Subject: Folding survey quadcopter with camera gimbal

We sell crop-survey equipment through farm dealers and want our own folding quadcopter drone, with the survey camera held steady on three axes. We expect 500 a year. Dealers demonstrate, repair and resell these machines, so ordinary tools and replaceable parts matter.

It must fly 12 minutes on a 14.8 V lithium polymer pack, drawing 340 W in hover, and land with charge in hand. Ready to fly it may weigh 3.2 kg, and full throttle must lift at least twice its weight. Folded without tools, propellers on, it must go into a case of 600 × 400 × 400 mm inside.

The survey camera is 59 × 41 × 21 mm and 85 g, with a 23 mm lens barrel. In hover it must look from 45° above the horizon to straight down, pan 75° either way and stay level through 35° of roll. Standing on level ground, it must not touch down at any angle, powered or not.

The pilot needs a separate forward picture from a 32 mm square board camera with an M12 lens and M2 holes 28 mm apart. Our dealers' accessories clamp to two 10 mm round rails at 60 mm centres, so please keep those.

It works outdoors from 0 to 35 °C, in dust and morning dew. People will grab it carelessly: covers over electronics must take a 50 N push.

We have an assembly shop with a mill, a lathe and printers. Nearby firms do casting, forging, moulding, sheet work, composites, rubber, electronics and finishing.

# The design

**What the flight time asks of the rotors**

Twelve minutes at 340 W is 68 Wh. A four-cell 5.8 Ah pack holds 14.8 × 5.8 = 86 Wh. Landing with 20 % left gives 69 Wh, or 12.1 minutes. That reaches the figure on paper, with almost nothing over.

Propeller size decides the rest. For the same lift, hover power goes roughly as one over the diameter. A 12 inch propeller would need 340 × 15/12 = 425 W and land after 9.7 minutes. An 18 inch one, on the same motor centres, would reach within 25 mm of the centreline at the nose, where the pilot's camera needs a cage 37.5 mm to each side. I take 15 inch, 381 mm across. The motor diagonal is 720 mm, and the closest neighbouring tips clear by 122 mm.

I estimate the aircraft at 2.5 kg but size hover at 6.7 N a rotor, which is 2.7 kg. Each rotor then needs about 0.15 N m at 4,000 rpm. Four of them take 251 W at the shafts, so the 340 W allows 74 % efficiency overall. Full throttle gives an estimated 16 N a rotor at 0.35 N m. The four lift 64 N, 2.4 times the weight at 2.7 kg.

The motors are bought 3508 outrunners of 580 rpm/V, rated 0.2 N m lasting and 0.35 peak. They drive directly, on two 4 × 9 × 4 mm bearings.

**Camera at the nose, battery at the tail**

Under the belly the gimbal would look forward between the legs. At the nose the pitch axis is 43 mm ahead of the skids. But the gimbal weighs about 350 g and sits some 190 mm ahead of the rotors' centre. With the pack under the waist, it alone would move the centre of mass 27 mm forward. The 570 g pack therefore lies crosswise under the tail. Its tray hangs on the two accessory rails and slides to set the balance.

**Arms that fold with their wires in**

Detachable arms would pack small, but each needs three motor contacts carrying over 20 A, remade in a dusty field. Folding arms keep the leads whole. The front pair swings back 112.5° and the rear pair forward 127.5°. They lie side by side, 35 mm apart on centres, with the motors staggered. The front pair folds first. Folded, the aircraft is 522 mm long from the propeller tips in front to the aerial lead at the tail, 344 mm wide over the feet and 357 mm high to the whip aerial.

Each arm is a 16 × 14 mm carbon tube. At full thrust the bending at its clip, 41 mm from the pivot, is 16 N × 171 mm = 2.7 N m. On a section modulus of 166 mm³ that is 16 MPa.

A lock screw at each root would need a tool. Instead the tube snaps into a nylon clip at either end of its swing. The clip takes 16 × 212/41 = 83 N of lift. The tube bears on the upper jaw, which has the body plate 1.3 mm behind it. Drawing the tube out takes an estimated 55 N, or 2.3 N m about the pivot, against the motor's 0.35 N m. Wet nylon holds less, as the weak spots show.

**A body of two thin plates**

The front rotors pull 32 N about 200 mm ahead of the waist, a moment of 6.4 N m. A single 1.52 mm plate, 76 mm wide there, would see 220 MPa before any opening is cut in it. Two plates 22 mm apart carry it mainly as push and pull, and the gap houses arms, speed controllers and power board. Twelve spacers tie them.

The mass limit would take aluminium plates, but hover power would not, as the check against the brief shows. So the plates are 1.52 mm carbon laminate with its layers in four directions, about 2.4 kg/m² against 4.1 for aluminium of the same gauge. It has about three quarters of the stiffness. It is strong enough: 6.4 N m across 22 mm puts 290 N into each plate. Beside the upper plate's lead slot 33 mm of width is left, so that is 6 MPa, and bending between the spacers adds about 35, against some 300 for such laminate. The deck, motor plates, damper plates and tray are milled from the same laminate.

The nose cage and gimbal plate are 6061-T6, laser cut and black anodised, since their tabs and braces need square slots. The spacers are anodised too, as bare aluminium corrodes against carbon in the dew.

The deck shields the flight board. A 50 N push on one long edge, carried by half its 74 mm width over a 102 mm span, bends it about 2 mm. The board's sockets are about 4 mm below.

**Holding the camera steady**

Yaw, roll and pitch each have a direct-drive 2208 gimbal motor of 0.04 N m. A belt would add play just where the picture shows it. The camera hangs to one side of the roll axis and the pitch motor to the other: 85 g × 24.5 mm against 41 g × 33 mm. The difference is 0.007 N m before the brackets are counted, well inside the motor's torque.

Four silicone balls separate the gimbal from the airframe. Yaw has a hard stop at ±95°, so the leads cannot wind up.

**Legs and ground clearance**

The farthest camera corner is √(54² + 23²) = 59 mm from the roll axis. That axis stands 73 mm above the floor, so 14 mm remains at any angle. Two moulded arches stand on 8 mm carbon skids with foam feet, on a 322 mm track.

**How the pieces are made**

At 500 aircraft a year there are 4,000 arm clips, 4,000 rail hangers, 2,000 arm knuckles and 1,000 arches. These are moulded in glass-filled nylon, with draft on their walls. Posts and propeller plates are turned. Tube clamps, yaw arm and camera cradle are milled from 6061. The roll arm is bent from 5052 sheet. Carbon tubes, motors, propellers, cameras and radios are bought.

**Current and wiring**

At 580 rpm/V a motor gives 0.0165 N m per ampere, so 0.35 N m takes 21 A. Four motors and the auxiliaries draw about 88 A. The pack can give 5.8 × 25 = 145 A, the main plug carries 120 A, the fuse 100 A and each speed controller 40 A.

A fresh pack at full throttle could drive 26 A through each motor, 106 A in all. That is above the motors' 22 A and the fuse's rating. The flight board therefore caps the throttle by pack voltage, so that no motor passes 22 A and the whole aircraft draws about 90 A at most.

Motor leads run through knuckle and tube. Gimbal leads hang in service loops before each axis. The three circuit boards are coated with acrylic lacquer against dew, their sockets and the barometer's port masked.

**Assembly and service**

The lower plate takes the spacers and power board first, then the undercarriage, the speed controllers and the arms. The power leads are plugged in before the upper plate closes the body. Gimbal and nose cage slide onto the rails as units, and the propellers go on last. In the field, two screws free a propeller and two free the camera. The flight board lifts off four studs once the deck and four nuts are off.

**Check against the brief**

- Flight time: 12.1 minutes by calculation at 2.7 kg, to be tested. Wind shortens it, and so do a pack near 0 °C and thin air at 35 °C. The pack's size has to be settled on figures measured there. With aluminium plates the aircraft could reach 2.8 kg and land after about 11.7 minutes, and a larger pack would push the hover power up further. The carbon plates keep it below 2.7 kg.
- Hover power of 340 W: to be tested at 2.7 kg. At 2.8 kg it would be missed, at about 350 W.
- Mass: met at an estimated 2.5 kg against 3.2. Leads could bring it to 2.6 kg. Carbon saves 1.7 kg/m² on some 0.12 m² of plate, or 0.2 kg. The arm catches, the roll and pitch stops and the gimbal board's cover must fit in the 0.1 kg left below 2.7 kg.
- Lift of twice the weight: met by estimate, 2.6 times at 2.5 kg and 2.4 at 2.7 kg. Loaded to 3.2 kg it is 2.0 times, and falls short as the pack runs down, so what accessories may weigh has to be worked out.
- Case: met, 522 × 344 × 357 mm in 600 × 400 × 400, folded by hand.
- Camera angles: met, 60° up to 90° down, ±90° driven pan and ±45° roll, against 45° up to 90° down, ±75° and ±35°. Braking nose-up loses the straight-down view.
- Ground clearance: met for the camera on level ground, 14 mm. Its charging lead could hang lower if left loose, so the plug is taped to the camera's back. Long grass will touch the camera.
- Pilot's camera and rails: met, 28 mm hole pattern and 10 mm rails at 60 mm.
- 50 N push: missed at the gimbal board; met on the deck by calculation; the nose cage is to be tested. The gimbal board needs a cover that takes the 50 N, and must move back so that the cover clears the camera's swing. How far, and how its leads then run, has to be worked out.
- Dust, dew and temperature: to be tested. Motors and plugs are unsealed.
- Ordinary tools and replaceable parts: met; hex keys, spanners and a cross-head driver undo every screw. Power leads need soldering, and bonded parts change as one.

A weak spot I don't accept:

- Wet nylon at the loose end of tolerance may let an arm start to leave its seat at 0.47 N m, close to the motor's 0.35. A sure hold in the wet is so far missed. Each open arm needs a catch across its clip's mouth, released by hand. How it stays shut in flight, and where it goes while the arm folds, has to be worked out.

Weak spots still open:

- The open body can twist: its first twisting mode is estimated near 16 Hz, still to be tested. Aluminium plates would give about 19 Hz. What stiffness the flight control needs has to be worked out.
- Roll and pitch have no hard stops. Both need them, to spare their leads.
- One stopped rotor brings the aircraft down, as it does any quadcopter, so it must not be flown over people. Whether a parachute is wanted must be asked of the buyer.

**What could still drop it on someone**

The model that follows has neither the arm catches nor the gimbal board's cover. The catches hold up its release; the cover must be in before dealers get it.

design.py (build123d, millimetres) builds the pieces and their assembly, and ends with product, the parts list, where each made piece names the folder of its shop programs. Its other words: bodies: what moves as one, the first standing still; joins: how the copies of a body hold; joints: a tree, each at 0 in the pose drawn; stops: copies that meet at the end of a range; followers: pushed along until they touch; cables: drawn only; order: each copy with the way it comes from, and how far; show: about six seconds of the product at work; limbs: a latch, tab or flap that bends as part of its piece; yearly: how many are made in a year; spec: the ratings, loads, sizes and flows of such a product; drives: what moves each axis; tools: tool points with their payload; balances: it walks, flies, swims or balances. Part 1 of 3:

FILE: design.py
"""Folding survey quadcopter with a three-axis camera gimbal. The nose points to -y, the aircraft's left is +x."""
import math
from functools import cache

from build123d import *


# ---- stock and holes
PLATE = 1.52
M3, M25, M2 = 3, 2.5, 2
M3_HOLE, M25_HOLE, M2_HOLE = 3.4, 2.9, 2.4
TAPPER_HOLE, TAPPER_PILOT, PILOT_DEPTH = 2.6, 1.9, 5.6  # for 2.2 mm tapping screws in glass-filled nylon
DRAFT, LEAD_IN = 1, 0.5
EDGE_BREAK = 0.3  # 45 degrees on both faces of the body plates, round the outline and every window
BOARD_T, BOARD_HOLE, BOARD_R = 1.6, 3.2, 3

# ---- body
ARM_Z, GAP = 203, 22
FLOOR_Z, ROOF_Z = ARM_Z - GAP / 2, ARM_Z + GAP / 2  # inner faces of the two body plates
BELLY_Z, TOP_Z = FLOOR_Z - PLATE, ROOF_Z + PLATE
FRONT_PIVOT, FRONT_SWEEP = (58, -165), 22.5
REAR_PIVOT, REAR_SWEEP = (93, 128), 37.5
PIVOT_HOLE = 3.2
WAIST, NOSE_Y, TAIL_Y = 38, -196, 140
SHOULDER_Y = 87  # front edge of the rear shoulders: the leads at the tip of a folding front arm pass it by 4
SPACERS = [(48, -189), (32, -100), (32, -44), (32, 4), (32, 50), (50, 134)]
SPACER_D, POST_D, POST_THREAD = 5, 6.35, 6
DECK_POSTS, DECK_H = [(42, -134), (32, -32)], 18
MAST_AT, MAST_H, MAST_FOOT_D, MAST_FOOT_T = (0, -160), 43, 18, 4.5
# one M2 screw off the foot's centre and one across the top keep the compass facing forward
MAST_KEY_R, MAST_CROSS_DROP, MAST_CROSS_THREAD, GPS_SOCKET_H, GPS_SOCKET_FLAT = 6.5, 4, 4.4, 8, 5.5
MAST_KEY_AT = (MAST_AT[0], MAST_AT[1] + MAST_KEY_R)
LEAD_SLOT, LEAD_SLOT_YS = (36, 12), (-130, -44)  # leads to the flight board

# ---- arms
TUBE_D, TUBE_BORE, TUBE_FROM, TUBE_TO = 16, 14, 14, 239  # along the arm, from its pivot
MOTOR_U = 212
KNUCKLE_D, KNUCKLE_FROM, KNUCKLE_TO, KNUCKLE_H = 20, 11, 30, GAP
KNUCKLE_POST, KNUCKLE_STRAP, KNUCKLE_WAY, CROSS_U, CROSS_HOLE = 8, 3.5, 13, 22, 3.6
KNUCKLE_BORE = TUBE_D + 0.2  # the tube is bonded in with epoxy, and pinned by the cross screw
CROSS_SLEEVE = (3.5, 2.7)  # the cross screw seats on a steel sleeve, and spares the tube
LEAD_LOOP, WIDE_LEAD_LOOP = 8, 16  # how far the motor leads loop out of the tube; the rear left ones loop wider
CLIP_U, CLIP_W, CLIP_BACK, CLIP_MOUTH, CLIP_LIP, JAW_T = 41, 9, 22, 15.3, 6.5, 1.7
CLIP_SCREWS, CLIP_SCALLOP, REAR_PARK_U = (-18.5, -13), 12.6, 36
BARB_SETBACK = 0.6  # the barbs' flanks lie this far toward the seat, so the jaws stay sprung and press the tube home
CLAMP_US, CLAMP_W, CLAMP_SPAN, CLAMP_PITCH = (-28, 22), 5.5, 28, 22  # from the motor's axis
CLAMP_H, CLAMP_EAR, CLAMP_SLIT, CLAMP_HOLE = 10.5, 6.5, 0.5, 3.2
MOUNT_TIP, MOUNT_TAIL, MOUNT_W, MOUNT_BULGE = 26, -79, 30, 35

# ---- lift motor 3508, bought whole and balanced; heights from the underside of its base
MOTOR_D, BASE_FOOT, BASE_CONE, BASE_H = 42, 30, 4.7, 6.3
MOTOR_HOLES = [(9.5, 0), (-9.5, 0), (0, 12.5), (0, -12.5)]  # the usual 19 x 25 pattern, M3
SPOKE_W, WINDOW_IN, WINDOW_OUT, WINDOW_R = 7, 9, 19, 2
BEARING_BORE, BEARING_D, BEARING_W = 4, 9, 4  # 684
STEM_D, STEM_H, STEM_BORE, STEM_SHOULDER = 12, 18, 7.6, 14
STATOR_D, STATOR_Z, STATOR_H, TEETH, POLES = 35, 8.5, 8, 12, 14
RING_Z, RING_H, RING_BORE = 7, 11.5, 38.6
MAGNET_BORE, MAGNET_Z, MAGNET_H, MAGNET_GAP = 35.6, 7.2, 9.6, 2.4
CAP_Z, CAP_SPIGOT, CAP_ROOM, CAP_FLOOR, SEAT_Z, SEAT_D = RING_Z + RING_H, 1.5, 36.4, 20.5, 26, 19
VENTS, VENT_D, VENT_R = 6, 5, 14.5
SHAFT_FROM, SHAFT_TO, COLLAR_D = -2.2, 28.6, 5.5
SHIM_T, ECLIP_T, ECLIP_GROOVE, ECLIP_PLAY = 0.5, 0.6, 3.2, 0.05
PROP_PITCH, HUB_T, HUB_BORE, PROP_PLATE_T = 12, 3, 4.03, 2  # seat: 4 mm pilot, two M3 at 12
# 15 x 5.5 inch blade: radius, chord, blade angle, thickness, height of the chord line
BLADE = [(7.8, 10, 0, 2.4, 0.8), (12, 11, 0, 2.4, 0.8), (19, 13, 10, 2.6, 0.8), (27, 19, 20, 2.8, 0.2), (36, 28, 25, 2.8, -1),
         (47, 35, 25, 2.8, -2), (62, 37, 20, 2.7, -1.8), (82, 35, 15, 2.4, -0.8), (105, 31, 12, 2.1, 0), (130, 26, 10, 1.8, 0.6),
         (152, 21, 8.5, 1.6, 1), (170, 17, 7.5, 1.5, 1.3), (182, 12, 7, 1.3, 1.5), (190.5, 5, 6.5, 1.2, 1.6)]
BLADE_EDGE, BLADE_LEAD = 0.9, 0.38
PROP_ANGLES = (35, 48, 20, 55)

# ---- rails and what hangs on them; 10 mm rails at 60 mm are the usual payload mount
RAIL_D, RAIL_BORE, RAIL_X, RAIL_Z, RAIL_FROM, RAIL_TO = 10, 8, 30, 178, -248, 242
HANGER_D, HANGER_W, HANGER_BORE, HANGER_PITCH = 22, 6, 14, 15
HANGER_H = BELLY_Z - RAIL_Z
HANGER_YS, TRAY_HANGER_YS = (-163, 94), (159, 228)
RUBBER_GRIP, GROMMET_LIP, PLUG_GRIP = 0.4, 1.5, 0.02
V_T, V_H, V_BAR, V_HALF, V_EYE, V_BORE = 3.04, 28, 4, 15, 17, 12.5
V_NECK, V_HEAD, V_HEAD_H = 14, 18, 2  # a T-head hooks through the plate that the brace carries
TAB_W, TAB_X, TAB_PLAY = 6, 8, 0.2
CAGE_V_YS, GIMBAL_V_YS = (-241, -221), (-214, -172)
TRAY_Z, TRAY_HALF, TRAY_FROM, TRAY_TO = RAIL_Z - HANGER_H - PLATE, 70, 152, 235
PACK_L, PACK_W, PACK_H, PACK_Y = 166, 45, 35, 193.5
MAT_T = 1.5  # a non-slip mat keeps the soft pack off the bare laminate of the tray
PACK_DROP = PACK_H + MAT_T
STRAP_T, BLACK_STRAP, GREEN_STRAP = 1.5, (18, 18), (59, 12)  # place and width

# ---- undercarriage
GEAR_Y, TRACK, ARCH_PITCH, SKID_L, SKID_D, SKID_BORE = 15, 322, 190, 330, 8, 5
FOOT_D, FOOT_L, FOOT_RIBS, FOOT_GROOVE, FOOT_ROOT, FOOT_RING_D, FOOT_RING_T = 22, 60, 5, 1.1, 20, 19, 2
SKID_Z, FOOT_RING_BORE = FOOT_D / 2, SKID_D + 0.2  # the rings are bonded to the skid and to the foam between them
ARCH_W, ARCH_BAND, ARCH_CROWN, CROWN_R, CROWN_ANGLE, LEG_R = 10, 4.8, 166, 290, 8, 136
EYE_D, RAIL_SEAT_D, ARCH_WEB = 15, 17, 2.4
SEAT_GRIP, SEAT_SLIT = 0.2, 1.2  # seats and eyes are slit, and spring onto their tubes
SHOULDER = [(24, 166), (24, 176), (30, 186.5), (50, 186.5), (112, 149), (130, 123), (140, 101), (100, 130)]
ARCH_WINDOW = [(39, 160), (39, 182.2), (49, 182.2), (107, 147.5), (100, 135)]
ARCH_POCKET, ARCH_CORE = ((110.5, 139.5, 4.2), (130.5, 114.5, 1)), (31.5, 168.6, 9.5, 4)
TEE_D, TEE_W, TEE_MOUTH, TEE_SOCKET_D, TEE_FROM, TEE_TO = 13, 12, 7.2, 11.5, 8, 22
TEE_BORE = SKID_D - SEAT_GRIP  # the jaws stay sprung on the skid
TEE_LIP = [(-1.5, 6.2), (-6.8, 7.2), (-7.4, 6.2), (-2.4, TEE_MOUTH / 2)]

# ---- nose cage
CAGE_Z, CAGE_H, CAGE_HALF, CAGE_FROM, CAGE_TO = RAIL_Z + V_H, 37, 37.5, -250, -198
CAGE_POSTS = [(33, -245.5), (33, -202.5)]
FACE_Y, FACE_W, FACE_PITCH, FACE_BORE = -246, 33, 28, 16  # for a 32 mm board camera with an M12 lens

# ---- gimbal
YAW_Y, PITCH_Y, ROLL_Z, CAMERA_DOWN = -181, -193, 73, 10
GIMBAL_TOP_Z = RAIL_Z - V_H - PLATE
GIMBAL_POST_H, GIMBAL_POST_AT, DAMPER_AT, DAMPER_GAP, DAMPER_HOLE, DAMPER_EAR = 15, (13, 27), (30, 29), 8.5, 7, 17
LOWER_DAMPER_Z = GIMBAL_TOP_Z - GIMBAL_POST_H - PLATE
UPPER_DAMPER_Z = LOWER_DAMPER_Z + PLATE + DAMPER_GAP
GM_D, GM_H, GM_BASE_T, GM_BASE_PCD, GM_BELL_PCD, GM_SHAFT, GM_STUB, GM_FLAT = 29, 22, 4, 19, 17, 4, 14, 0.4
ENCODER_H = 3.5
YAW_FACE_Z, ROLL_FACE_Y, PITCH_FACE_X = UPPER_DAMPER_Z - GM_H, -156, 22
ROLL_BASE_Y = ROLL_FACE_Y + GM_H
YAW_ARM_W, YAW_NECK_W, YAW_FLANGE = 22, 11, 3.5
# behind the yaw motor a finger of the yaw arm stands up through the lower damper plate, and meets the ends of its relief
YAW_STOP, FINGER_FROM, FINGER_TO, FINGER_TOP, FINGER_RELIEF = 95, 15.5, 20.5, LOWER_DAMPER_Z + PLATE + 1.5, 23
ROLL_T, ROLL_BEND_R, ROLL_NECK, ROLL_DISC, PITCH_DISC = 3.04, 4, 14, 24, 33
CAMERA_L, CAMERA_H, CAMERA_T, CAMERA_END, LENS_AT, LENS_D = 59, 41, 21, 5, (-9.5, 6), 23
CRADLE_SIDE, CRADLE_BACK, CRADLE_LIP, CRADLE_FROM, CRADLE_PLAY, CRADLE_R = 3, 2, 4, -18, 0.1, 2.5
CRADLE_TIP_L, CRADLE_TIP_T = 6, 1.5  # the lips end thin, and pass the yaw arm at full roll
PAD_SIZE, PAD_ROOM = (20, 30, 1.5), 1  # foam behind the camera presses it on the retainer
CRADLE_FLOOR = CAMERA_T / 2 + PAD_ROOM
CRADLE_HUB_D, CRADLE_HUB_TO, CRADLE_BORE, GRUB_X = 13, 18, GM_SHAFT + 0.03, 13.5
PORT_Z, PORT, PORT_NOTCH = -13.5, (3, 7), 8  # the camera's mini-USB socket, and the way to it
RETAINER_T, RETAINER_D, RETAINER_X = 2, 33, -7
RETAINER_Z = CAMERA_H / 2 + CRADLE_PLAY + CRADLE_LIP / 2

# ---- electrics
STACK, STACK_BOARD, STANDOFF_H = 45, 54, 8  # the usual 45 mm controller stack
POWER_Y, FLIGHT_Y = -66, -88
GIMBAL_BOARD, GIMBAL_BOARD_Y, GIMBAL_BOARD_PITCH = (52, 46), -118, (44, 38)  # behind and above all that the camera sweeps
ESC_L, ESC_W, ESC_H, ESC_X, ESC_YS = 50, 25, 9, 14.5, (-131, 60)
RADIO_AT, RECEIVER_Y, BUZZER_AT, PACK_PLUG_Y = (35.5, -18), 105, (-22, 5), TAIL_Y
FUSE_X, FUSE_Y, FUSE_SIZE = 4, -11, (10, 44, 15)
UPPER_WHIP_AT, LOWER_WHIP_AT = (34, 133), (-3, 229)
VIDEO_Y, VIDEO_Z = -236, 218
SMA_D, SMA_PITCH = 6.35, 25.4 / 36  # SMA: 1/4-36 UNS
# JST GH sockets on the boards' edges (the buzzer's is a JST SH): the edge, the place along it, the number of ways; like sockets of a board have one pin-out
POWER_SOCKETS = {"flight": ("front", 0, 6), "radio": ("left", 12, 2), "gimbal": ("left", 0, 5), "nose": ("right", 0, 4)}
FLIGHT_SOCKETS = {"power": ("front", 0, 6), "front left": ("front", 12, 2), "front right": ("front", -12, 2), "receiver": ("rear", 0, 3), "rear left": ("rear", 12, 2),
                  "rear right": ("rear", -12, 2), "radio": ("left", 11, 4), "gimbal": ("left", -11, 4), "buzzer": ("right", 11, 2), "satellite": ("right", -8, 8)}
GIMBAL_SOCKETS = {"power": ("left", 6, 5), "control": ("left", -6, 2), "roll": ("rear", 0, 3), "yaw": ("rear", -11, 3), "pitch": ("rear", 11, 3),
                  "sensor": ("right", 6, 4), "encoder": ("right", -6, 4)}
PACK_PAD_X, PACK_PAD_Y, PAD_Y, ESC_PAD_XS = 5, 16, 23, (10.5, 16)  # solder pads of the power board: minus, then plus

LOW, HIGH = (Align.CENTER, Align.CENTER, Align.MIN), (Align.CENTER, Align.CENTER, Align.MAX)
SIDES = (1, -1)
FLIP = Rot(180, 0, 0)
ALONG_Y, ALONG_X = Rot(-90, 0, 0), Rot(0, 90, 0)  # turn a piece's z to +y, to +x
UPRIGHT = Rot(90, 0, 0)  # stands a flat piece up across the aircraft

# pivot, heading and fold of the arms: front left, rear left, rear right, front right
ARM_NAMES = ("front left", "rear left", "rear right", "front right")
ARM_ROOTS = [(*FRONT_PIVOT, -FRONT_SWEEP, 90 + FRONT_SWEEP), (*REAR_PIVOT, REAR_SWEEP, -90 - REAR_SWEEP),
             (-REAR_PIVOT[0], REAR_PIVOT[1], 180 - REAR_SWEEP, 90 + REAR_SWEEP), (-FRONT_PIVOT[0], FRONT_PIVOT[1], 180 + FRONT_SWEEP, -90 - FRONT_SWEEP)]
ARMS = [Pos(x, y, ARM_Z) * Rot(0, 0, heading) for x, y, heading, _ in ARM_ROOTS]
FOLDS = [fold for *_, fold in ARM_ROOTS]
# the clip of an open arm faces the way that it folds; that of a folded arm faces back
PARK_US = (CLIP_U, REAR_PARK_U, REAR_PARK_U, CLIP_U)
CLIPS = [arm * Rot(0, 0, fold * shut) * Pos(park if shut else CLIP_U, 0, 0) * Rot(0 if (fold > 0) != shut else 180, 0, 0) for shut in (False, True) for arm, fold, park in zip(ARMS, FOLDS, PARK_US)]


def at(place, x=0, y=0, z=0):
    """Where a point of a placed piece lies."""
    return tuple((place * Pos(x, y, z)).position)


def way(place, x=0, y=0, z=0):
    """Where a direction of a placed piece points."""
    return [round(a - b, 6) for a, b in zip(at(place, x, y, z), at(place))]


def both(points):
    return [(side * x, y) for x, y in points for side in SIDES]


def corners(width, length, y=0):
    return both([(width / 2, y - length / 2), (width / 2, y + length / 2)])


def cross(circle, turned=0):
    return [(circle / 2 * math.cos(math.radians(turned + a)), circle / 2 * math.sin(math.radians(turned + a))) for a in (0, 90, 180, 270)]


def holes(points, d):
    """Round holes in the sketch that is being built."""
    with Locations(*points):
        Circle(d / 2, mode=Mode.SUBTRACT)


def slots(ends, width):
    """Round-ended slots, from centre to centre, in the sketch that is being built."""
    for a, b in ends:
        SlotCenterPoint(((a[0] + b[0]) / 2, (a[1] + b[1]) / 2), b, width, mode=Mode.SUBTRACT)


def mirrored(ends):
    return [((side * a[0], a[1]), (side * b[0], b[1])) for a, b in ends for side in SIDES]


def symmetric(half):
    """A closed outline from the corners of its right half."""
    return half + [(-x, y) for x, y in reversed(half)]


def rounded(points, radius):
    with BuildSketch(mode=Mode.PRIVATE) as outline:
        Polygon(*points, align=None)
        fillet(outline.vertices(), radius)
    return outline.sketch


def keyholes(ys):
    """For a pair of V braces: each T-head comes through the wide half, and slides outward to the narrow one."""
    for y, inward in zip(ys, SIDES):
        for step, width in enumerate((V_NECK + TAB_PLAY, V_HEAD + 2 * TAB_PLAY)):
            with Locations((0, y + inward * step * (V_T + TAB_PLAY))):
                Rectangle(width, V_T + TAB_PLAY, mode=Mode.SUBTRACT)


def turned(profile):
    """A solid of revolution about z from (radius, height) corners."""
    with BuildPart(mode=Mode.PRIVATE) as piece:
        with BuildSketch(Plane.XZ):
            Polygon(*profile, align=None)
        revolve(axis=Axis.Z)
    return piece.part


def bore_with_lead_in(d, length, through=False):
    """The room of a socket from z = 0 up to its mouth; a through bore has a mouth at each end."""
    r = d / 2
    foot = [(r + LEAD_IN, 0), (r, LEAD_IN)] if through else [(r, 0)]
    return turned([(0, 0), *foot, (r, length - LEAD_IN), (r + LEAD_IN, length), (0, length)])


CLIP_SCREW_SPOTS = [at(clip, 0, n)[:2] for clip in CLIPS for n in CLIP_SCREWS]
HANGER_SPOTS, TRAY_HANGER_SPOTS = (both([(RAIL_X, y) for y in ys]) for ys in (HANGER_YS, TRAY_HANGER_YS))
HANGER_SCREW_SPOTS, TRAY_SCREW_SPOTS = ([(x + side * HANGER_PITCH / 2, y) for x, y in spots for side in SIDES] for spots in (HANGER_SPOTS, TRAY_HANGER_SPOTS))
POWER_SPOTS, FLIGHT_SPOTS = corners(STACK, STACK, POWER_Y), corners(STACK, STACK, FLIGHT_Y)
GIMBAL_POST_SPOTS = corners(2 * GIMBAL_POST_AT[0], 2 * GIMBAL_POST_AT[1], YAW_Y)
DAMPER_SPOTS = corners(2 * DAMPER_AT[0], 2 * DAMPER_AT[1], YAW_Y)
GIMBAL_BOARD_SPOTS = corners(*GIMBAL_BOARD_PITCH, GIMBAL_BOARD_Y)
CLAMP_SPOTS = [(u, side * CLAMP_PITCH / 2) for u in CLAMP_US for side in SIDES]
PROP_SPOTS = [(side * PROP_PITCH / 2, 0) for side in SIDES]


# ================================================================ plates
@cache
def body_outline():
    """What the two body plates share: a waist, and a shoulder at each arm root."""
    tip = CLIP_U + CLIP_W / 2 + 0.5
    front = [at(ARMS[0], tip, n)[:2] for n in (-CLIP_BACK - 1, TUBE_D / 2)]
    rear = [at(ARMS[1], tip, n)[:2] for n in (-TUBE_D / 2, CLIP_BACK + 1)]
    half = [(45, NOSE_Y), *front, (80, -160), (70, -145), (68, -118), (52, -117), (WAIST, -103), (WAIST, SHOULDER_Y - 4), (42, SHOULDER_Y),
            (103, SHOULDER_Y), (107, 117), *rear, (97, 175), (69, 156), (36, TAIL_Y)]
    with BuildSketch(mode=Mode.PRIVATE) as outline:
        add(rounded(symmetric(half), 3))
        holes([(x, y) for x, y, *_ in ARM_ROOTS], PIVOT_HOLE)
        holes(CLIP_SCREW_SPOTS, TAPPER_HOLE)
        holes(both(SPACERS), M3_HOLE)
        slots(mirrored([((60, -184), (73, -186))]), 6)
        slots(mirrored([((92, 150), (101, 152)), ((60, 103), (70, 121))]), 11)
        slots([((-10, -180), (10, -180)), ((-10, 18), (10, 18))], 14)  # cable windows
    return outline.sketch


def make_lower_plate():
    with BuildPart() as plate:
        with BuildSketch():
            add(body_outline())
            holes(HANGER_SCREW_SPOTS, TAPPER_HOLE)
            holes(POWER_SPOTS, M3_HOLE)
            slots(mirrored([((42, -147), (50, -147))]), 6)
            slots([((0, POWER_Y - 8), (0, POWER_Y + 8))], 24)  # air for the power board
            slots([((-8, 104), (8, 104))], 18)
        extrude(amount=PLATE)
    return plate.part


def make_upper_plate():
    with BuildPart() as plate:
        with BuildSketch():
            add(body_outline())
            holes([*both(DECK_POSTS), *FLIGHT_SPOTS, MAST_AT, UPPER_WHIP_AT], M3_HOLE)
            holes([MAST_KEY_AT], M2_HOLE)
            with Locations(*[(0, y) for y in LEAD_SLOT_YS]):
                SlotOverall(*LEAD_SLOT, mode=Mode.SUBTRACT)
            slots(mirrored([((14, 42), (14, 68))]), 14)  # air for the rear controllers
        extrude(amount=PLATE)
    return plate.part


def make_deck():
    """A closed roof over the flight board and the lead slots."""
    (front_x, front_y), (rear_x, rear_y) = DECK_POSTS
    with BuildPart() as plate:
        with BuildSketch():
            add(rounded(symmetric([(front_x + 6, front_y - 5), (front_x + 6, front_y + 25), (rear_x + 5, front_y + 40), (rear_x + 5, rear_y + 5)]), 4))
            holes(both(DECK_POSTS), M3_HOLE)
        extrude(amount=PLATE)
    return plate.part


def make_motor_plate():
    side, bulge = MOUNT_W / 2, MOUNT_BULGE / 2
    half = [(MOUNT_TIP, side), (13, side), (9, bulge), (-9, bulge), (-13, side), (-33, side), (-37, side - 1.5), (MOUNT_TAIL, side - 1.5)]
    with BuildPart() as plate:
        with BuildSketch():
            add(rounded(half + [(u, -n) for u, n in reversed(half)], 2.5))
            holes([(0, 0)], 10)
            holes(MOTOR_HOLES + CLAMP_SPOTS, M3_HOLE)
            slots([((-19, -6), (-19, 6))], 6)
            slots([((u, n), (u - 12, n)) for u in (-40, -61) for n in (-7.5, 7.5)], 4)
        extrude(amount=PLATE)
    return plate.part


def cage_outline():
    with BuildSketch(mode=Mode.PRIVATE) as outline:
        with Locations((0, (CAGE_FROM + CAGE_TO) / 2)):
            RectangleRounded(2 * CAGE_HALF, CAGE_TO - CAGE_FROM, 4)
        holes(both(CAGE_POSTS), M3_HOLE)
        with Locations(*both([(TAB_X, FACE_Y)])):
            Rectangle(TAB_W + TAB_PLAY, PLATE + TAB_PLAY, mode=Mode.SUBTRACT)
        slots(mirrored([((32.5, -235), (32.5, -213))]), 4)
    return outline.sketch


def make_cage_floor():
    with BuildPart() as plate:
        with BuildSketch():
            add(cage_outline())
            keyholes(CAGE_V_YS)
        extrude(amount=PLATE)
    return plate.part


def make_cage_roof():
    with BuildPart() as plate:
        with BuildSketch():
            add(cage_outline())
            slots(mirrored([((22, -235), (22, -213)), ((8, -235), (8, -213))]), 7)
        extrude(amount=PLATE)
    return plate.part


def make_camera_plate():
    with BuildPart() as plate:
        with BuildSketch():
            Rectangle(FACE_W, CAGE_H)
            with Locations(*both([(TAB_X, 0)])):
                Rectangle(TAB_W, CAGE_H + 2 * PLATE)
            holes([(0, 0)], FACE_BORE)
            slots([((0, 0), (8.4, 0))], 3.8)  # way for the lens's lock screw
            holes(corners(FACE_PITCH, FACE_PITCH), M2_HOLE)
            for start in (38, 218):
                with BuildLine(mode=Mode.PRIVATE) as bow:
                    CenterArc((0, 0), 13, start, 104)
                SlotArc(bow.wire(), 3.5, mode=Mode.SUBTRACT)
        extrude(amount=PLATE)
    return plate.part


def make_v_brace():
    """Stands on both rails: apex up under the cage, apex down over the gimbal."""
    half = [(V_HALF, V_H), (RAIL_X + 6.5, 5), (RAIL_X - 7, -4), (V_HALF - 7, V_H - V_BAR)]
    with BuildPart() as plate:
        with BuildSketch():
            Polygon(*symmetric(half), align=None)
            with Locations(*both([(RAIL_X, 0)])):
                Circle(V_EYE / 2)
            with Locations((0, V_H)):
                Rectangle(V_NECK, 2 * (PLATE + TAB_PLAY))
            with Locations((0, V_H + PLATE + TAB_PLAY)):
                Rectangle(V_HEAD, V_HEAD_H, align=(Align.CENTER, Align.MIN))
            holes(both([(RAIL_X, 0)]), V_BORE)
            slots(mirrored([((15, 20.5), (23.5, 9))]), 4)
        extrude(amount=V_T)
    return plate.part


def make_gimbal_plate():
    with BuildPart() as plate:
        with BuildSketch():
            with Locations((0, YAW_Y)):
                RectangleRounded(36, 2 * (YAW_Y - GIMBAL_V_YS[0]) + 10, 3)
            holes(GIMBAL_POST_SPOTS, M3_HOLE)
            keyholes(GIMBAL_V_YS)
            holes([(0, sum(GIMBAL_V_YS) / 2)], 22)
        extrude(amount=PLATE)
    return plate.part


def damper_outline(tail):
    """An ear round each damper; tail: the corners of the right half behind the rear ears."""
    x, y, ear = DAMPER_AT[0], DAMPER_AT[1], DAMPER_EAR / 2
    half = [(x + ear, -y - ear), (x + ear, -y + ear), (x - 4, -y + ear + 7), (x - 4, y - ear - 7), (x + ear, y - ear), (x + ear, y + ear), *tail]
    with BuildSketch(mode=Mode.PRIVATE) as outline:
        with Locations((0, YAW_Y)):
            add(rounded(symmetric(half), 5))
        holes(DAMPER_SPOTS, DAMPER_HOLE)
    return outline.sketch


def make_upper_damper_plate():
    with BuildPart() as plate:
        with BuildSketch():
            add(damper_outline([]))
            holes(GIMBAL_POST_SPOTS, 10)  # the posts pass without touching
            holes([(x, YAW_Y + y) for x, y in cross(GM_BASE_PCD)], M25_HOLE)
            holes([(0, YAW_Y)], 8)
        extrude(amount=PLATE)
    return plate.part


def finger_relief():
    """About the yaw axis; each end lies flat against a flank of the yaw arm's finger."""
    flank = [at(Rot(0, 0, -YAW_STOP), YAW_NECK_W / 2, reach)[:2] for reach in (0, 2 * FINGER_RELIEF)]
    with BuildSketch(mode=Mode.PRIVATE) as relief:
        Polygon(*symmetric([flank[1], (2 * FINGER_RELIEF, 2 * FINGER_RELIEF)]), (-flank[0][0], flank[0][1]), flank[0], align=None)
        Circle(FINGER_RELIEF, mode=Mode.INTERSECT)
    return relief.sketch


def make_lower_damper_plate():
    x, y = GIMBAL_BOARD_SPOTS[2]
    with BuildPart() as plate:
        with BuildSketch():
            add(damper_outline([(x + 5, DAMPER_AT[1] + DAMPER_EAR / 2 + 3), (x + 5, y + 5 - YAW_Y)]))
            holes(GIMBAL_POST_SPOTS + GIMBAL_BOARD_SPOTS, M3_HOLE)
            holes([(0, YAW_Y)], GM_D + 7)  # the yaw motor hangs through it
            with Locations((0, YAW_Y)):
                add(finger_relief(), mode=Mode.SUBTRACT)
            with Locations((0, GIMBAL_BOARD_Y)):
                RectangleRounded(40, 24, 5, mode=Mode.SUBTRACT)  # room for the board's capacitor
        extrude(amount=PLATE)
    return plate.part


def make_battery_tray():
    with BuildPart() as plate:
        with BuildSketch():
            with Locations((0, (TRAY_FROM + TRAY_TO) / 2)):
                RectangleRounded(2 * TRAY_HALF, TRAY_TO - TRAY_FROM, 10)
            holes(TRAY_SCREW_SPOTS, TAPPER_HOLE)
            holes([LOWER_WHIP_AT], M3_HOLE)
            for x, width in (BLACK_STRAP, GREEN_STRAP):
                slots(mirrored([((x - width / 2, y), (x + width / 2, y)) for y in (PACK_Y + side * (PACK_W + STRAP_T) / 2 for side in SIDES)]), 3)
            with Locations(*[(x, PACK_Y) for x in (-44, 0, 44)]):
                RectangleRounded(32, 30, 6, mode=Mode.SUBTRACT)
        extrude(amount=PLATE)
    return plate.part


# ================================================================ mouldings
def make_arm_clip():
    """The tube lies along x and leaves toward +y between two sprung jaws."""
    r, top = TUBE_D / 2, GAP / 2
    barb = (math.sqrt(r * r - (CLIP_MOUTH / 2) ** 2), CLIP_MOUTH / 2)
    half = [(-CLIP_BACK, top), (-9.5, top), (-8, r + JAW_T), (CLIP_LIP, r + JAW_T), (CLIP_LIP, r + JAW_T - 1), (barb[0] + 0.7, barb[1]), (0, barb[1])]
    with BuildPart() as clip:
        with BuildSketch(Plane.YZ):
            Polygon(*half, *[(y, -z) for y, z in reversed(half)], align=None)
            with Locations((-CLIP_BACK, 0)):
                RectangleRounded(2 * (CLIP_BACK - r - 2.4), CLIP_SCALLOP, 1.5, mode=Mode.SUBTRACT)
        extrude(amount=CLIP_W / 2, both=True, taper=DRAFT / 2)
        with BuildSketch(Plane.YZ):
            Circle(r)
            with Locations((-BARB_SETBACK, 0)):
                Circle(r, mode=Mode.INTERSECT)
        extrude(amount=CLIP_W / 2, both=True, mode=Mode.SUBTRACT)
        with Locations(*[(0, y, side * top) for y in CLIP_SCREWS for side in SIDES]):
            Cylinder(TAPPER_PILOT / 2, 2 * PILOT_DEPTH, mode=Mode.SUBTRACT)
    return clip.part


def make_knuckle():
    """Socket for the arm tube on a pivot post, whose ends are its thrust faces; the motor leads leave between its two straps."""
    r = KNUCKLE_D / 2
    with BuildPart() as knuckle:
        with BuildSketch(Plane.XY):
            Polygon((KNUCKLE_FROM, 0), (KNUCKLE_FROM, KNUCKLE_WAY / 2), (KNUCKLE_FROM + 2, r), (KNUCKLE_TO - 1, r), (KNUCKLE_TO, r - 1), (KNUCKLE_TO, 0), align=None)
        revolve(axis=Axis.X)
        Cylinder(KNUCKLE_POST / 2, KNUCKLE_H)
        with BuildSketch(Plane.XZ):
            with Locations(*[((KNUCKLE_FROM + 5) / 2, side * (r - 0.3 - KNUCKLE_STRAP / 2)) for side in SIDES]):
                Rectangle(KNUCKLE_FROM + 5, KNUCKLE_STRAP)
        extrude(amount=KNUCKLE_POST / 2 - 0.5, both=True, taper=DRAFT)
        with BuildSketch(Plane.XZ):
            with Locations((CROSS_U - 0.5, 0)):
                RectangleRounded(13, 7, 1.5)
        extrude(amount=r + 0.3, both=True, taper=DRAFT)  # pads for the cross screw
        with Locations(Plane.YZ.offset(TUBE_FROM)):
            add(bore_with_lead_in(KNUCKLE_BORE, KNUCKLE_TO - TUBE_FROM), mode=Mode.SUBTRACT)
        with Locations(Plane.YZ.offset(KNUCKLE_FROM - 1)):
            Cylinder(KNUCKLE_WAY / 2 - 0.7, KNUCKLE_TO, align=LOW, mode=Mode.SUBTRACT)
        with Locations((0, 0, -KNUCKLE_H / 2)):
            add(bore_with_lead_in(PIVOT_HOLE, KNUCKLE_H, through=True), mode=Mode.SUBTRACT)
        with Locations((CROSS_U, 0, 0)):
            Cylinder(CROSS_HOLE / 2, 2 * KNUCKLE_D, rotation=(90, 0, 0), mode=Mode.SUBTRACT)
    return knuckle.part


def make_rail_hanger():
    with BuildPart() as hanger:
        with BuildSketch():
            with BuildLine():
                CenterArc((0, 0), HANGER_D / 2, 180, 180)
                Polyline((HANGER_D / 2, 0), (HANGER_D / 2, HANGER_H), (-HANGER_D / 2, HANGER_H), (-HANGER_D / 2, 0))
            make_face()
        extrude(amount=HANGER_W / 2, both=True, taper=DRAFT / 2)
        Cylinder(HANGER_BORE / 2, HANGER_W, mode=Mode.SUBTRACT)
        with Locations(*both([(HANGER_PITCH / 2, HANGER_H)])):
            Cylinder(TAPPER_PILOT / 2, 2 * PILOT_DEPTH, rotation=(90, 0, 0), mode=Mode.SUBTRACT)
    return hanger.part


def arch_vault(out):
    """All that lies under the arch's inner edge, grown by out."""
    a = math.radians(CROWN_ANGLE)
    x, z = (CROWN_R - LEG_R) * math.sin(a), ARCH_CROWN - CROWN_R + (CROWN_R - LEG_R) * math.cos(a)  # centre of the leg's arc
    r = LEG_R + out
    joint, foot = (x + r * math.sin(a), z + r * math.cos(a)), (x + r, z)
    with BuildSketch(mode=Mode.PRIVATE) as vault:
        with BuildLine():
            ThreePointArc((-joint[0], joint[1]), (0, ARCH_CROWN + out), joint)
            for side in SIDES:
                RadiusArc((side * joint[0], joint[1]), (side * foot[0], foot[1]), side * r)
            Polyline(foot, (foot[0], SKID_Z), (-foot[0], SKID_Z), (-foot[0], foot[1]))
        make_face()
    return vault.sketch


def make_arch():
    """Lies flat: x across the aircraft, y up from the floor."""
    (big_x, big_y, big_r), (tip_x, tip_y, tip_r) = ARCH_POCKET
    with BuildSketch() as window:
        Polygon(*ARCH_WINDOW, align=None)
        add(arch_vault(ARCH_BAND), mode=Mode.SUBTRACT)
        fillet(window.vertices(), 2)
    with BuildSketch() as pocket:
        way, flank = math.atan2(tip_y - big_y, tip_x - big_x), math.acos((big_r - tip_r) / math.dist((big_x, big_y), (tip_x, tip_y)))
        touch = [(x + r * math.cos(way + s * flank), y + r * math.sin(way + s * flank)) for (x, y, r), s in zip((*ARCH_POCKET, *reversed(ARCH_POCKET)), (1, 1, -1, -1))]
        Polygon(*touch, align=None)
        for x, y, r in ARCH_POCKET:
            with Locations((x, y)):
                Circle(r)
        with Locations(ARCH_CORE[:2]):
            SlotOverall(*ARCH_CORE[2:])  # cores out the block under the rail
    with BuildPart() as arch:
        with BuildSketch():
            add(arch_vault(ARCH_BAND))
            for side in SIDES:
                Polygon(*[(side * x, y) for x, y in SHOULDER[::-side]], align=None)
            add(arch_vault(0), mode=Mode.SUBTRACT)
            with Locations(*both([(RAIL_X, RAIL_Z)])):
                Circle(RAIL_SEAT_D / 2)
            with Locations(*both([(TRACK / 2, SKID_Z)])):
                Circle(EYE_D / 2)
            add([window.sketch, window.sketch.mirror(Plane.YZ)], mode=Mode.SUBTRACT)
        extrude(amount=ARCH_W / 2, dir=(0, 0, 1))
        with BuildSketch(Plane.XY.offset(ARCH_WEB / 2)):
            add([pocket.sketch, pocket.sketch.mirror(Plane.YZ)])
        extrude(amount=ARCH_W / 2, dir=(0, 0, 1), mode=Mode.SUBTRACT)
        draft(arch.faces().filter_by(lambda face: abs(face.normal_at().Z) < 0.1), Plane.XY, DRAFT)
        mirror(about=Plane.XY)
        for x, y, d in ((RAIL_X, RAIL_Z, RAIL_D), (TRACK / 2, SKID_Z, SKID_D)):
            with Locations(*[(side * x, y, -ARCH_W / 2) for side in SIDES]):
                add(bore_with_lead_in(d - SEAT_GRIP, ARCH_W, through=True), mode=Mode.SUBTRACT)
        with BuildSketch():
            with Locations(*both([(RAIL_X, RAIL_Z + RAIL_SEAT_D / 2), (TRACK / 2, SKID_Z - EYE_D / 2)])):
                Rectangle(SEAT_SLIT, EYE_D)
        extrude(amount=ARCH_W / 2, both=True, taper=-DRAFT, mode=Mode.SUBTRACT)
    return arch.part


def make_brace_clip():
    """The skid lies along z; the socket for the cross brace points to +x."""
    r, flare = TEE_BORE / 2, [*TEE_LIP[-2:], (0, TEE_MOUTH / 2)]
    with BuildPart() as clip:
        with BuildSketch():
            Circle(TEE_D / 2)
            for side in SIDES:
                Polygon(*[(x, side * y) for x, y in TEE_LIP[::side]], align=None)
            Polygon(*[(x, -y) for x, y in flare], *reversed(flare), align=None, mode=Mode.SUBTRACT)  # the mouth between the flared lips
        extrude(amount=TEE_W / 2, dir=(0, 0, 1))
        draft(clip.faces().filter_by(lambda face: abs(face.normal_at().Z) < 0.1), Plane.XY, DRAFT)
        mirror(about=Plane.XY)
        with Locations(Plane.YZ.offset(r - 1)):
            Cylinder(TEE_SOCKET_D / 2, TEE_TO - r + 1, align=LOW)
        Cylinder(r, TEE_W, mode=Mode.SUBTRACT)
        with Locations(Plane.YZ.offset(TEE_FROM)):
            add(bore_with_lead_in(SKID_D + 0.1, TEE_TO - TEE_FROM), mode=Mode.SUBTRACT)
    return clip.part


# ================================================================ machined fittings
def make_clamp_saddle():
    with BuildPart() as saddle:
        with BuildSketch(Plane.YZ):
            with Locations((0, CLAMP_SLIT / 2)):
                RectangleRounded(CLAMP_SPAN, CLAMP_H - CLAMP_SLIT / 2, 0.5, align=(Align.CENTER, Align.MIN))
            Circle(TUBE_D / 2, mode=Mode.SUBTRACT)
        extrude(amount=CLAMP_W / 2, both=True)
        with Locations(*[(0, side * CLAMP_PITCH / 2) for side in SIDES]):
            Cylinder(CLAMP_HOLE / 2, 2 * CLAMP_H, mode=Mode.SUBTRACT)
    return saddle.part


def make_clamp_strap():
    with BuildPart() as strap:
        with BuildSketch(Plane.YZ) as outline:
            Circle(CLAMP_H)
            RectangleRounded(CLAMP_SPAN, 2 * CLAMP_EAR, 0.5)
            fillet(outline.vertices().filter_by(lambda v: abs(v.X) < CLAMP_H and v.Y < -1), 2.5)
            with Locations((0, -CLAMP_SLIT / 2)):
                Rectangle(2 * CLAMP_SPAN, CLAMP_SPAN, align=(Align.CENTER, Align.MIN), mode=Mode.SUBTRACT)
            Circle(TUBE_D / 2, mode=Mode.SUBTRACT)
        extrude(amount=CLAMP_W / 2, both=True)
        with Locations(*[(0, side * CLAMP_PITCH / 2) for side in SIDES]):
            Cylinder(M3 / 2, 2 * CLAMP_H, mode=Mode.SUBTRACT)
    return strap.part


def tap_ends(length):
    """M3 at both ends of the post that is being built."""
    with Locations((0, 0, 0), (0, 0, length)):
        Cylinder(M3 / 2, 2 * POST_THREAD, mode=Mode.SUBTRACT)
        Cylinder(1.25, 2 * (POST_THREAD + 2), mode=Mode.SUBTRACT)


def post(d, length):
    with BuildPart() as piece:
        Cylinder(d / 2, length, align=LOW)
        chamfer(piece.edges().filter_by(GeomType.CIRCLE), 0.3)
        tap_ends(length)
    return piece.part


def make_body_spacer():
    return post(SPACER_D, GAP)


def make_cage_post():
    return post(POST_D, CAGE_H)


def make_deck_post():
    return post(POST_D, DECK_H)


MAST_OUTSIDE = [(POST_D / 2 - 0.3, MAST_H), (POST_D / 2, MAST_H - 0.3), (POST_D / 2, MAST_FOOT_T + 1.5), (POST_D / 2 + 1.5, MAST_FOOT_T), (MAST_FOOT_D / 2, MAST_FOOT_T)]


def make_mast():
    with BuildPart() as mast:
        add(turned([(0, MAST_H), *MAST_OUTSIDE, (MAST_FOOT_D / 2, 0), (0, 0)]))
        Cylinder(M3 / 2, POST_THREAD, align=LOW, mode=Mode.SUBTRACT)
        Cylinder(1.25, POST_THREAD + 2, align=LOW, mode=Mode.SUBTRACT)
        with Locations((0, MAST_KEY_R, 0)):
            Cylinder(M2 / 2, MAST_FOOT_T, align=LOW, mode=Mode.SUBTRACT)
        with Locations(Pos(0, POST_D / 2, MAST_H - MAST_CROSS_DROP) * UPRIGHT):
            Cylinder(0.8, POST_D, align=LOW, mode=Mode.SUBTRACT)
            Cylinder(M2 / 2, MAST_CROSS_THREAD, align=LOW, mode=Mode.SUBTRACT)  # tapped from behind only, so that the receiver fits one way
    return mast.part


def make_hub_plate():
    with BuildPart() as plate:
        Cylinder(SEAT_D / 2, PROP_PLATE_T, align=LOW)
        chamfer(plate.edges().sort_by(Axis.Z)[-1], 0.5)
        with Locations(*PROP_SPOTS):
            Cylinder(CLAMP_HOLE / 2, PROP_PLATE_T, align=LOW, mode=Mode.SUBTRACT)
    return plate.part


def make_foam_foot():
    with BuildPart() as foot:
        Cylinder(FOOT_D / 2, FOOT_L, align=LOW)
        chamfer(foot.edges().filter_by(GeomType.CIRCLE), 1)
        for k in range(1, FOOT_RIBS):
            with BuildSketch(Plane.XY.offset(k * FOOT_L / FOOT_RIBS)):
                Circle(FOOT_D)
                Circle(FOOT_ROOT / 2, mode=Mode.SUBTRACT)
            extrude(amount=FOOT_GROOVE / 2, both=True, mode=Mode.SUBTRACT)
        Cylinder((SKID_D - RUBBER_GRIP) / 2, FOOT_L, align=LOW, mode=Mode.SUBTRACT)
    return foot.part


def make_foot_ring():
    with BuildPart() as ring:
        with BuildSketch():
            Circle(FOOT_RING_D / 2)
            holes([(0, 0)], FOOT_RING_BORE)
        extrude(amount=FOOT_RING_T)
    return ring.part


# ================================================================ gimbal links
YAW_SCREW_SPOTS = [(x, YAW_Y + y) for x, y in cross(GM_BELL_PCD) if y < 1]
ROLL_BASE_SPOTS = cross(GM_BASE_PCD, 45)
YAW_PAD_T, YAW_NECK_FRONT, YAW_SLOT_W, YAW_SLOT_DEPTH, YAW_SLOT_ZS = 3.5, YAW_Y + 3, 5.5, 5, (106, 112)
YAW_GULLY = 7.2  # between the flange and the finger
TIP_NARROW_Y = YAW_Y - 4  # from here forward the flange is as narrow as the neck, and the camera's corner passes it at full roll
FINGER_NARROW_Y = YAW_Y + FINGER_FROM - YAW_GULLY / 2  # from here back the finger is as narrow as the neck


def yaw_arm_side():
    """The yaw arm from the side, as (y, z): flange, neck, stop finger, spine over the roll motor, and its pad."""
    under, back, foot = YAW_FACE_Z - YAW_FLANGE, ROLL_BASE_Y + YAW_PAD_T, ROLL_Z - 12
    inner, outer, gully = YAW_Y + FINGER_FROM, YAW_Y + FINGER_TO, YAW_Y + FINGER_FROM - YAW_GULLY
    with BuildSketch(mode=Mode.PRIVATE) as side:
        with BuildLine():
            FilletPolyline((YAW_Y - 11.5, under), (YAW_NECK_FRONT, under), (YAW_NECK_FRONT, 105), (-166, 92), (ROLL_BASE_Y, 92), (ROLL_BASE_Y, foot), radius=3.5)
            FilletPolyline((back, foot), (back, 99), (-163, 99), (YAW_Y + 10, 105), (outer, 113), (outer, FINGER_TOP), radius=YAW_GULLY / 2)
            Polyline((outer, FINGER_TOP), (inner, FINGER_TOP), (inner, under + 2))
            ThreePointArc((inner, under + 2), (inner - YAW_GULLY / 2, under + 2 - YAW_GULLY / 2), (gully, under + 2))
            Polyline((gully, under + 2), (gully, YAW_FACE_Z), (YAW_Y - 11.5, YAW_FACE_Z), (YAW_Y - 11.5, under))
            Line((ROLL_BASE_Y, foot), (back, foot))
        make_face()
    return side.sketch


YAW_NECK_ZS = (ROLL_Z + 12, YAW_FACE_Z - YAW_FLANGE)  # between these heights the arm is narrow


def yaw_pocket():
    with BuildSketch(mode=Mode.PRIVATE) as pocket:
        SlotCenterPoint((0, sum(YAW_SLOT_ZS) / 2), (0, YAW_SLOT_ZS[1]), YAW_SLOT_W)
    return pocket.sketch


def make_yaw_arm():
    with BuildPart() as arm:
        with BuildSketch(Plane.YZ):
            add(yaw_arm_side())
        extrude(amount=YAW_ARM_W / 2, both=True)
        with Locations(*[(side * YAW_ARM_W / 2, YAW_Y, YAW_NECK_ZS[0]) for side in SIDES]):
            Box(YAW_ARM_W - YAW_NECK_W, 200, YAW_NECK_ZS[1] - YAW_NECK_ZS[0], align=LOW, mode=Mode.SUBTRACT)
        with Locations(*[(side * YAW_ARM_W / 2, y, YAW_NECK_ZS[1]) for side in SIDES for y in (TIP_NARROW_Y - FINGER_TO / 2, FINGER_NARROW_Y + FINGER_TO / 2)]):
            Box(YAW_ARM_W - YAW_NECK_W, FINGER_TO, FINGER_TOP - YAW_NECK_ZS[1], align=LOW, mode=Mode.SUBTRACT)
        with BuildSketch(Plane.XZ.offset(-YAW_NECK_FRONT)):
            add(yaw_pocket())
        extrude(amount=YAW_SLOT_DEPTH, both=True, mode=Mode.SUBTRACT)
        with Locations(*[(x, y, YAW_FACE_Z) for x, y in YAW_SCREW_SPOTS]):
            Cylinder(M25_HOLE / 2, YAW_FLANGE, align=HIGH, mode=Mode.SUBTRACT)
        with Locations(*[(x, ROLL_BASE_Y, ROLL_Z + z) for x, z in ROLL_BASE_SPOTS]):
            Cylinder(M25_HOLE / 2, 2 * YAW_PAD_T, rotation=(90, 0, 0), mode=Mode.SUBTRACT)
    return arm.part


ROLL_REAR_LEG = PITCH_FACE_X - ROLL_T - ROLL_BEND_R  # from each disc's centre to the bend
ROLL_SIDE_LEG = ROLL_FACE_Y - ROLL_T - ROLL_BEND_R - PITCH_Y


def roll_arm_leg(disc, length, circle):
    """One end of the roll arm, flat: a disc for a motor, and its neck along +x."""
    with BuildSketch(mode=Mode.PRIVATE) as leg:
        Circle(disc / 2)
        Rectangle(length, ROLL_NECK, align=(Align.MIN, Align.CENTER))
        fillet(leg.vertices().filter_by(lambda v: 0 < v.X < length - 1 and abs(v.Y) > 1), 4)
        holes(cross(circle, 45), M25_HOLE)
        holes([(0, 0)], 6)
    return leg.sketch


def make_roll_arm():
    """Its origin lies on the roll motor's face."""
    with BuildPart() as arm:
        with BuildSketch(Plane.XZ):
            add(roll_arm_leg(ROLL_DISC, ROLL_REAR_LEG, GM_BELL_PCD))
        extrude(amount=ROLL_T)
        with BuildSketch(Plane.YZ.offset(PITCH_FACE_X - ROLL_T).shift_origin((PITCH_FACE_X - ROLL_T, PITCH_Y - ROLL_FACE_Y, 0))):
            add(roll_arm_leg(PITCH_DISC, ROLL_SIDE_LEG, GM_BASE_PCD))
        extrude(amount=ROLL_T)
        with BuildSketch():
            with Locations((ROLL_REAR_LEG, -ROLL_T - ROLL_BEND_R)):
                Circle(ROLL_BEND_R + ROLL_T)
                Circle(ROLL_BEND_R, mode=Mode.SUBTRACT)
                Rectangle(ROLL_NECK, ROLL_NECK, align=(Align.MIN, Align.MIN), mode=Mode.INTERSECT)
        extrude(amount=ROLL_NECK / 2, both=True)
    return arm.part

CRADLE_IN, CRADLE_OUT = CAMERA_H / 2 + CRADLE_PLAY, CAMERA_H / 2 + CRADLE_PLAY + CRADLE_LIP


def cradle_side(height, back, radius):
    """A side view of the cradle or of its room, as (y, z), with round corners at the back."""
    with BuildSketch(mode=Mode.PRIVATE) as side:
        Polygon((-CAMERA_T / 2, -height), (back, -height), (back, height), (-CAMERA_T / 2, height), align=None)
        fillet(side.vertices().group_by(Axis.X)[-1], radius)
    return side.sketch


def cradle_tip():
    return cradle_side(CRADLE_IN + CRADLE_TIP_T, CRADLE_FLOOR + CRADLE_BACK, CRADLE_R + 3)


def port_notch():
    """Open to the front, so that the camera goes in with its plug."""
    with BuildSketch(mode=Mode.PRIVATE) as notch:
        with Locations((3, PORT_Z)):
            RectangleRounded(CAMERA_T, PORT_NOTCH, 3, align=(Align.MAX, Align.CENTER))
    return notch.sketch


def make_camera_cradle():
    """Its x is the pitch axis."""
    with BuildPart() as cradle:
        with BuildSketch(Plane.YZ.offset(CRADLE_FROM + CRADLE_TIP_L)):
            add(cradle_side(CRADLE_OUT, CRADLE_FLOOR + CRADLE_BACK, 4))
        extrude(amount=CAMERA_END + CRADLE_SIDE - CRADLE_FROM - CRADLE_TIP_L)
        with BuildSketch(Plane.YZ.offset(CRADLE_FROM)):
            add(cradle_tip())
        extrude(amount=CRADLE_TIP_L)
        with BuildSketch(Plane.YZ.offset(CRADLE_FROM)):
            add(cradle_side(CRADLE_IN, CRADLE_FLOOR, CRADLE_R + 1))
        extrude(amount=CAMERA_END - CRADLE_FROM, mode=Mode.SUBTRACT)
        with Locations(Plane.YZ.offset(CAMERA_END)):
            Cylinder(CRADLE_HUB_D / 2, CRADLE_HUB_TO - CAMERA_END, align=LOW)
            Cylinder(CRADLE_BORE / 2, CRADLE_HUB_TO - CAMERA_END, align=LOW, mode=Mode.SUBTRACT)
        with BuildSketch(Plane.YZ.offset(CAMERA_END)):
            add(port_notch())
        extrude(amount=CRADLE_SIDE, mode=Mode.SUBTRACT)
        with Locations((GRUB_X, 0, 0)):
            Cylinder(M3 / 2, CRADLE_HUB_D, align=HIGH, mode=Mode.SUBTRACT)
        with Locations(*[(RETAINER_X, -CAMERA_T / 2, side * RETAINER_Z) for side in SIDES]):
            Cylinder(M2 / 2, 10, rotation=(90, 0, 0), mode=Mode.SUBTRACT)
            Cylinder(0.8, 14, rotation=(90, 0, 0), mode=Mode.SUBTRACT)
    return cradle.part


def make_lens_retainer():
    """Lies flat, with its origin straight in front of the pitch axis, on the camera's face."""
    x, top = RETAINER_X, RETAINER_Z + 3.5
    with BuildPart() as retainer:
        with BuildSketch():
            with Locations(LENS_AT):
                Circle(RETAINER_D / 2)
            add(rounded([(LENS_AT[0] - 14, 0), (x - 5.5, -15), (x - 5.5, -top), (x + 5.5, -top), (x + 5.5, -13), (LENS_AT[0] + 15, 0),
                         (x + 8, top - 6), (x + 4, top), (x - 4, top), (x - 10, top - 6)], 2.5))
            holes([LENS_AT], LENS_D + 0.4)
            holes([(x, side * RETAINER_Z) for side in SIDES], M2_HOLE)
            slots([((x, -12), (x, -17))], 3)
        extrude(amount=RETAINER_T)
    return retainer.part


# ================================================================ circuit boards
def board(size, pitch):
    with BuildPart() as bare:
        with BuildSketch():
            RectangleRounded(*size, BOARD_R)
            holes(corners(*pitch), BOARD_HOLE)
        extrude(amount=BOARD_T)
    return bare.part


def make_power_board():
    return board((STACK_BOARD, STACK_BOARD), (STACK, STACK))


def make_flight_board():
    return board((STACK_BOARD, STACK_BOARD), (STACK, STACK))


def make_gimbal_board():
    return board(GIMBAL_BOARD, GIMBAL_BOARD_PITCH)


# ================================================================ bought: stock and fasteners
def sleeve(d, bore, length):
    with BuildPart() as piece:
        with BuildSketch():
            Circle(d / 2)
            holes([(0, 0)], bore)
        extrude(amount=length)
    return piece.part


def make_arm_tube():
    with BuildPart() as tube:
        with Locations(Plane.YZ.offset(TUBE_FROM)):
            add(sleeve(TUBE_D, TUBE_BORE, TUBE_TO - TUBE_FROM))
        with Locations((CROSS_U, 0, 0)):
            Cylinder(CROSS_HOLE / 2, 2 * TUBE_D, rotation=(90, 0, 0), mode=Mode.SUBTRACT)
    return tube.part


def screw(d, length, head, key):
    """head: (radius, height) corners from the bearing face up; key: across the flats of its socket."""
    top = head[-1][1]
    with BuildPart() as piece:
        add(turned([(0, -length), (0.38 * d, -length), (d / 2, 0.12 * d - length), (d / 2, 0), *head, (0, top)]))
        with BuildSketch(Plane.XY.offset(top)):
            RegularPolygon(key / 2, 6, major_radius=False)
        extrude(amount=-0.55 * top, mode=Mode.SUBTRACT)
    return piece.part


def button_screw(d, length):  # ISO 7380
    r, h = {M3: (2.85, 1.65), M25: (2.35, 1.4)}[d]
    return screw(d, length, [(r, 0), (r, 0.15 * h), (0.9 * r, 0.42 * h), (0.7 * r, 0.78 * h), (0.45 * r, h)], {M3: 2, M25: 1.5}[d])


def cap_screw(d, length):  # ISO 4762
    r = {M3: 2.75, M25: 2.25, M2: 1.9}[d]
    return screw(d, length, [(r, 0), (r, 0.9 * d), (r - 0.1 * d, d)], {M3: 2.5, M25: 2, M2: 1.5}[d])


def make_tapping_screw():
    with BuildPart() as piece:
        add(turned([(0, -6.5), (0.2, -6.5), (1.1, -4.74), (1.1, 0), (2.1, 0), (2.1, 1.06), (1.4, 1.83), (0, 1.83)]))
        with Locations((0, 0, 1.83)):
            for turn in (0, 90):
                Box(2, 0.5, 2, rotation=(0, 0, turn), mode=Mode.SUBTRACT)
    return piece.part


def make_set_screw():
    with BuildPart() as piece:
        add(turned([(0, -4), (1.15, -4), (1.5, -3.64), (1.5, 0), (0, 0)]))
        with BuildSketch():
            RegularPolygon(0.75, 6, major_radius=False)
        extrude(amount=-1.5, mode=Mode.SUBTRACT)
    return piece.part


def hexagon(flats, d, height, collar=0):
    """A standoff or a nut; with a collar, a nylon-insert nut."""
    with BuildPart() as piece:
        with BuildSketch():
            RegularPolygon(flats / 2, 6, major_radius=False)
        extrude(amount=height)
        if collar:
            Cylinder(0.46 * flats, height + collar, align=LOW)
        Cylinder(d / 2, height + collar, align=LOW, mode=Mode.SUBTRACT)
    return piece.part


def make_e_clip():
    with BuildPart() as clip:
        with BuildSketch():
            Circle(3.5)
            holes([(0, 0)], ECLIP_GROOVE)
            Polygon((0, 1.35), (1, 1.35), (3.5, 2), (3.5, -2), (1, -1.35), (0, -1.35), align=None, mode=Mode.SUBTRACT)
        extrude(amount=ECLIP_T)
    return clip.part


def grommet(hole, flange, panel):
    bore, face, end = (RAIL_D - RUBBER_GRIP) / 2, panel / 2, panel / 2 + GROMMET_LIP
    half = [(hole / 2, face), (flange / 2, face), (flange / 2, end - 0.6), (flange / 2 - 0.6, end), (bore, end)]
    return turned(half + [(r, -z) for r, z in reversed(half)])


def make_slot_grommet():
    length, width = LEAD_SLOT
    with BuildPart() as edging:
        with BuildSketch():
            SlotOverall(length + 3, width + 3)
            SlotOverall(length - 2, width - 2, mode=Mode.SUBTRACT)
        extrude(amount=PLATE / 2 + 1, both=True)
        with BuildSketch():
            SlotOverall(length + 3, width + 3)
            SlotOverall(length, width, mode=Mode.SUBTRACT)
        extrude(amount=PLATE / 2, both=True, mode=Mode.SUBTRACT)
    return edging.part


def make_rail_cap():
    bore = (RAIL_D - RUBBER_GRIP) / 2
    return turned([(0, -2), (5, -2), (6, -1), (6, 4), (bore, 4), (bore, 0), (0, 0)])


def make_damper():
    """A hollow silicone ball with a neck and a button at each end."""
    face, neck = DAMPER_GAP / 2, DAMPER_HOLE / 2
    half = [(7, 1.2), (6.3, 3.2), (5, face), (neck, face), (neck, face + PLATE), (5.2, face + PLATE), (5, face + PLATE + 1.3), (2, face + PLATE + 1.3), (2, 3.2), (5, 1.5)]
    return turned(half + [(r, -z) for r, z in reversed(half)])


def make_brace_tape():
    socket, tube = TEE_SOCKET_D / 2, SKID_D / 2
    inside = [(socket, 8), (socket, TEE_TO + 0.3), (tube, TEE_TO + 6), (tube, 45)]
    return turned(inside + [(r + 0.3, z) for r, z in reversed(inside)])


def strap(width):
    """A hook-and-loop strap round the battery and through the tray."""
    with BuildPart() as piece:
        with BuildSketch(Plane.YZ):
            with Locations((0, (PLATE - PACK_DROP) / 2)):
                RectangleRounded(PACK_W + 2 * STRAP_T, PACK_DROP + PLATE + 2 * STRAP_T, 2 + STRAP_T)
                RectangleRounded(PACK_W, PACK_DROP + PLATE, 0.5, mode=Mode.SUBTRACT)
        extrude(amount=width / 2, both=True)
    return piece.part


# ================================================================ bought: propellers and motors
def chord_point(row, s, lift=0):
    """The point at share s of a blade section's chord, from the leading edge."""
    radius, chord, angle, _, height = row
    reach = (BLADE_LEAD - s) * chord
    return Vector(radius, reach * math.cos(math.radians(angle)), height + reach * math.sin(math.radians(angle)) + lift)


def blade_section(row):
    """A flat-bottomed aerofoil with blunt edges."""
    swell = [(0, 0), (0.08, 0.52), (0.3, 1), (0.55, 0.84), (0.8, 0.42), (1, 0)]
    back = [chord_point(row, s, BLADE_EDGE / 2 + (row[3] - BLADE_EDGE) * share) for s, share in swell]
    under = [chord_point(row, s, -BLADE_EDGE / 2) for s in (1, 0)]
    return Wire([Edge.make_spline(back, parameters=[s for s, _ in swell]), *(Edge.make_line(a, b) for a, b in zip([back[-1], *under], [*under, back[0]]))])


@cache
def make_propeller_ccw():
    blade = Solid.make_loft([blade_section(row) for row in BLADE])
    with BuildPart() as propeller:
        Cylinder(SEAT_D / 2, HUB_T, align=LOW)
        with PolarLocations(0, 2):
            add(blade)
        Cylinder(HUB_BORE / 2, HUB_T, align=LOW, mode=Mode.SUBTRACT)
        with Locations(*PROP_SPOTS):
            Cylinder(CLAMP_HOLE / 2, HUB_T, align=LOW, mode=Mode.SUBTRACT)
    return propeller.part


def make_propeller_cw():
    with BuildPart() as propeller:
        add(make_propeller_ccw().mirror(Plane.XZ))
    return propeller.part
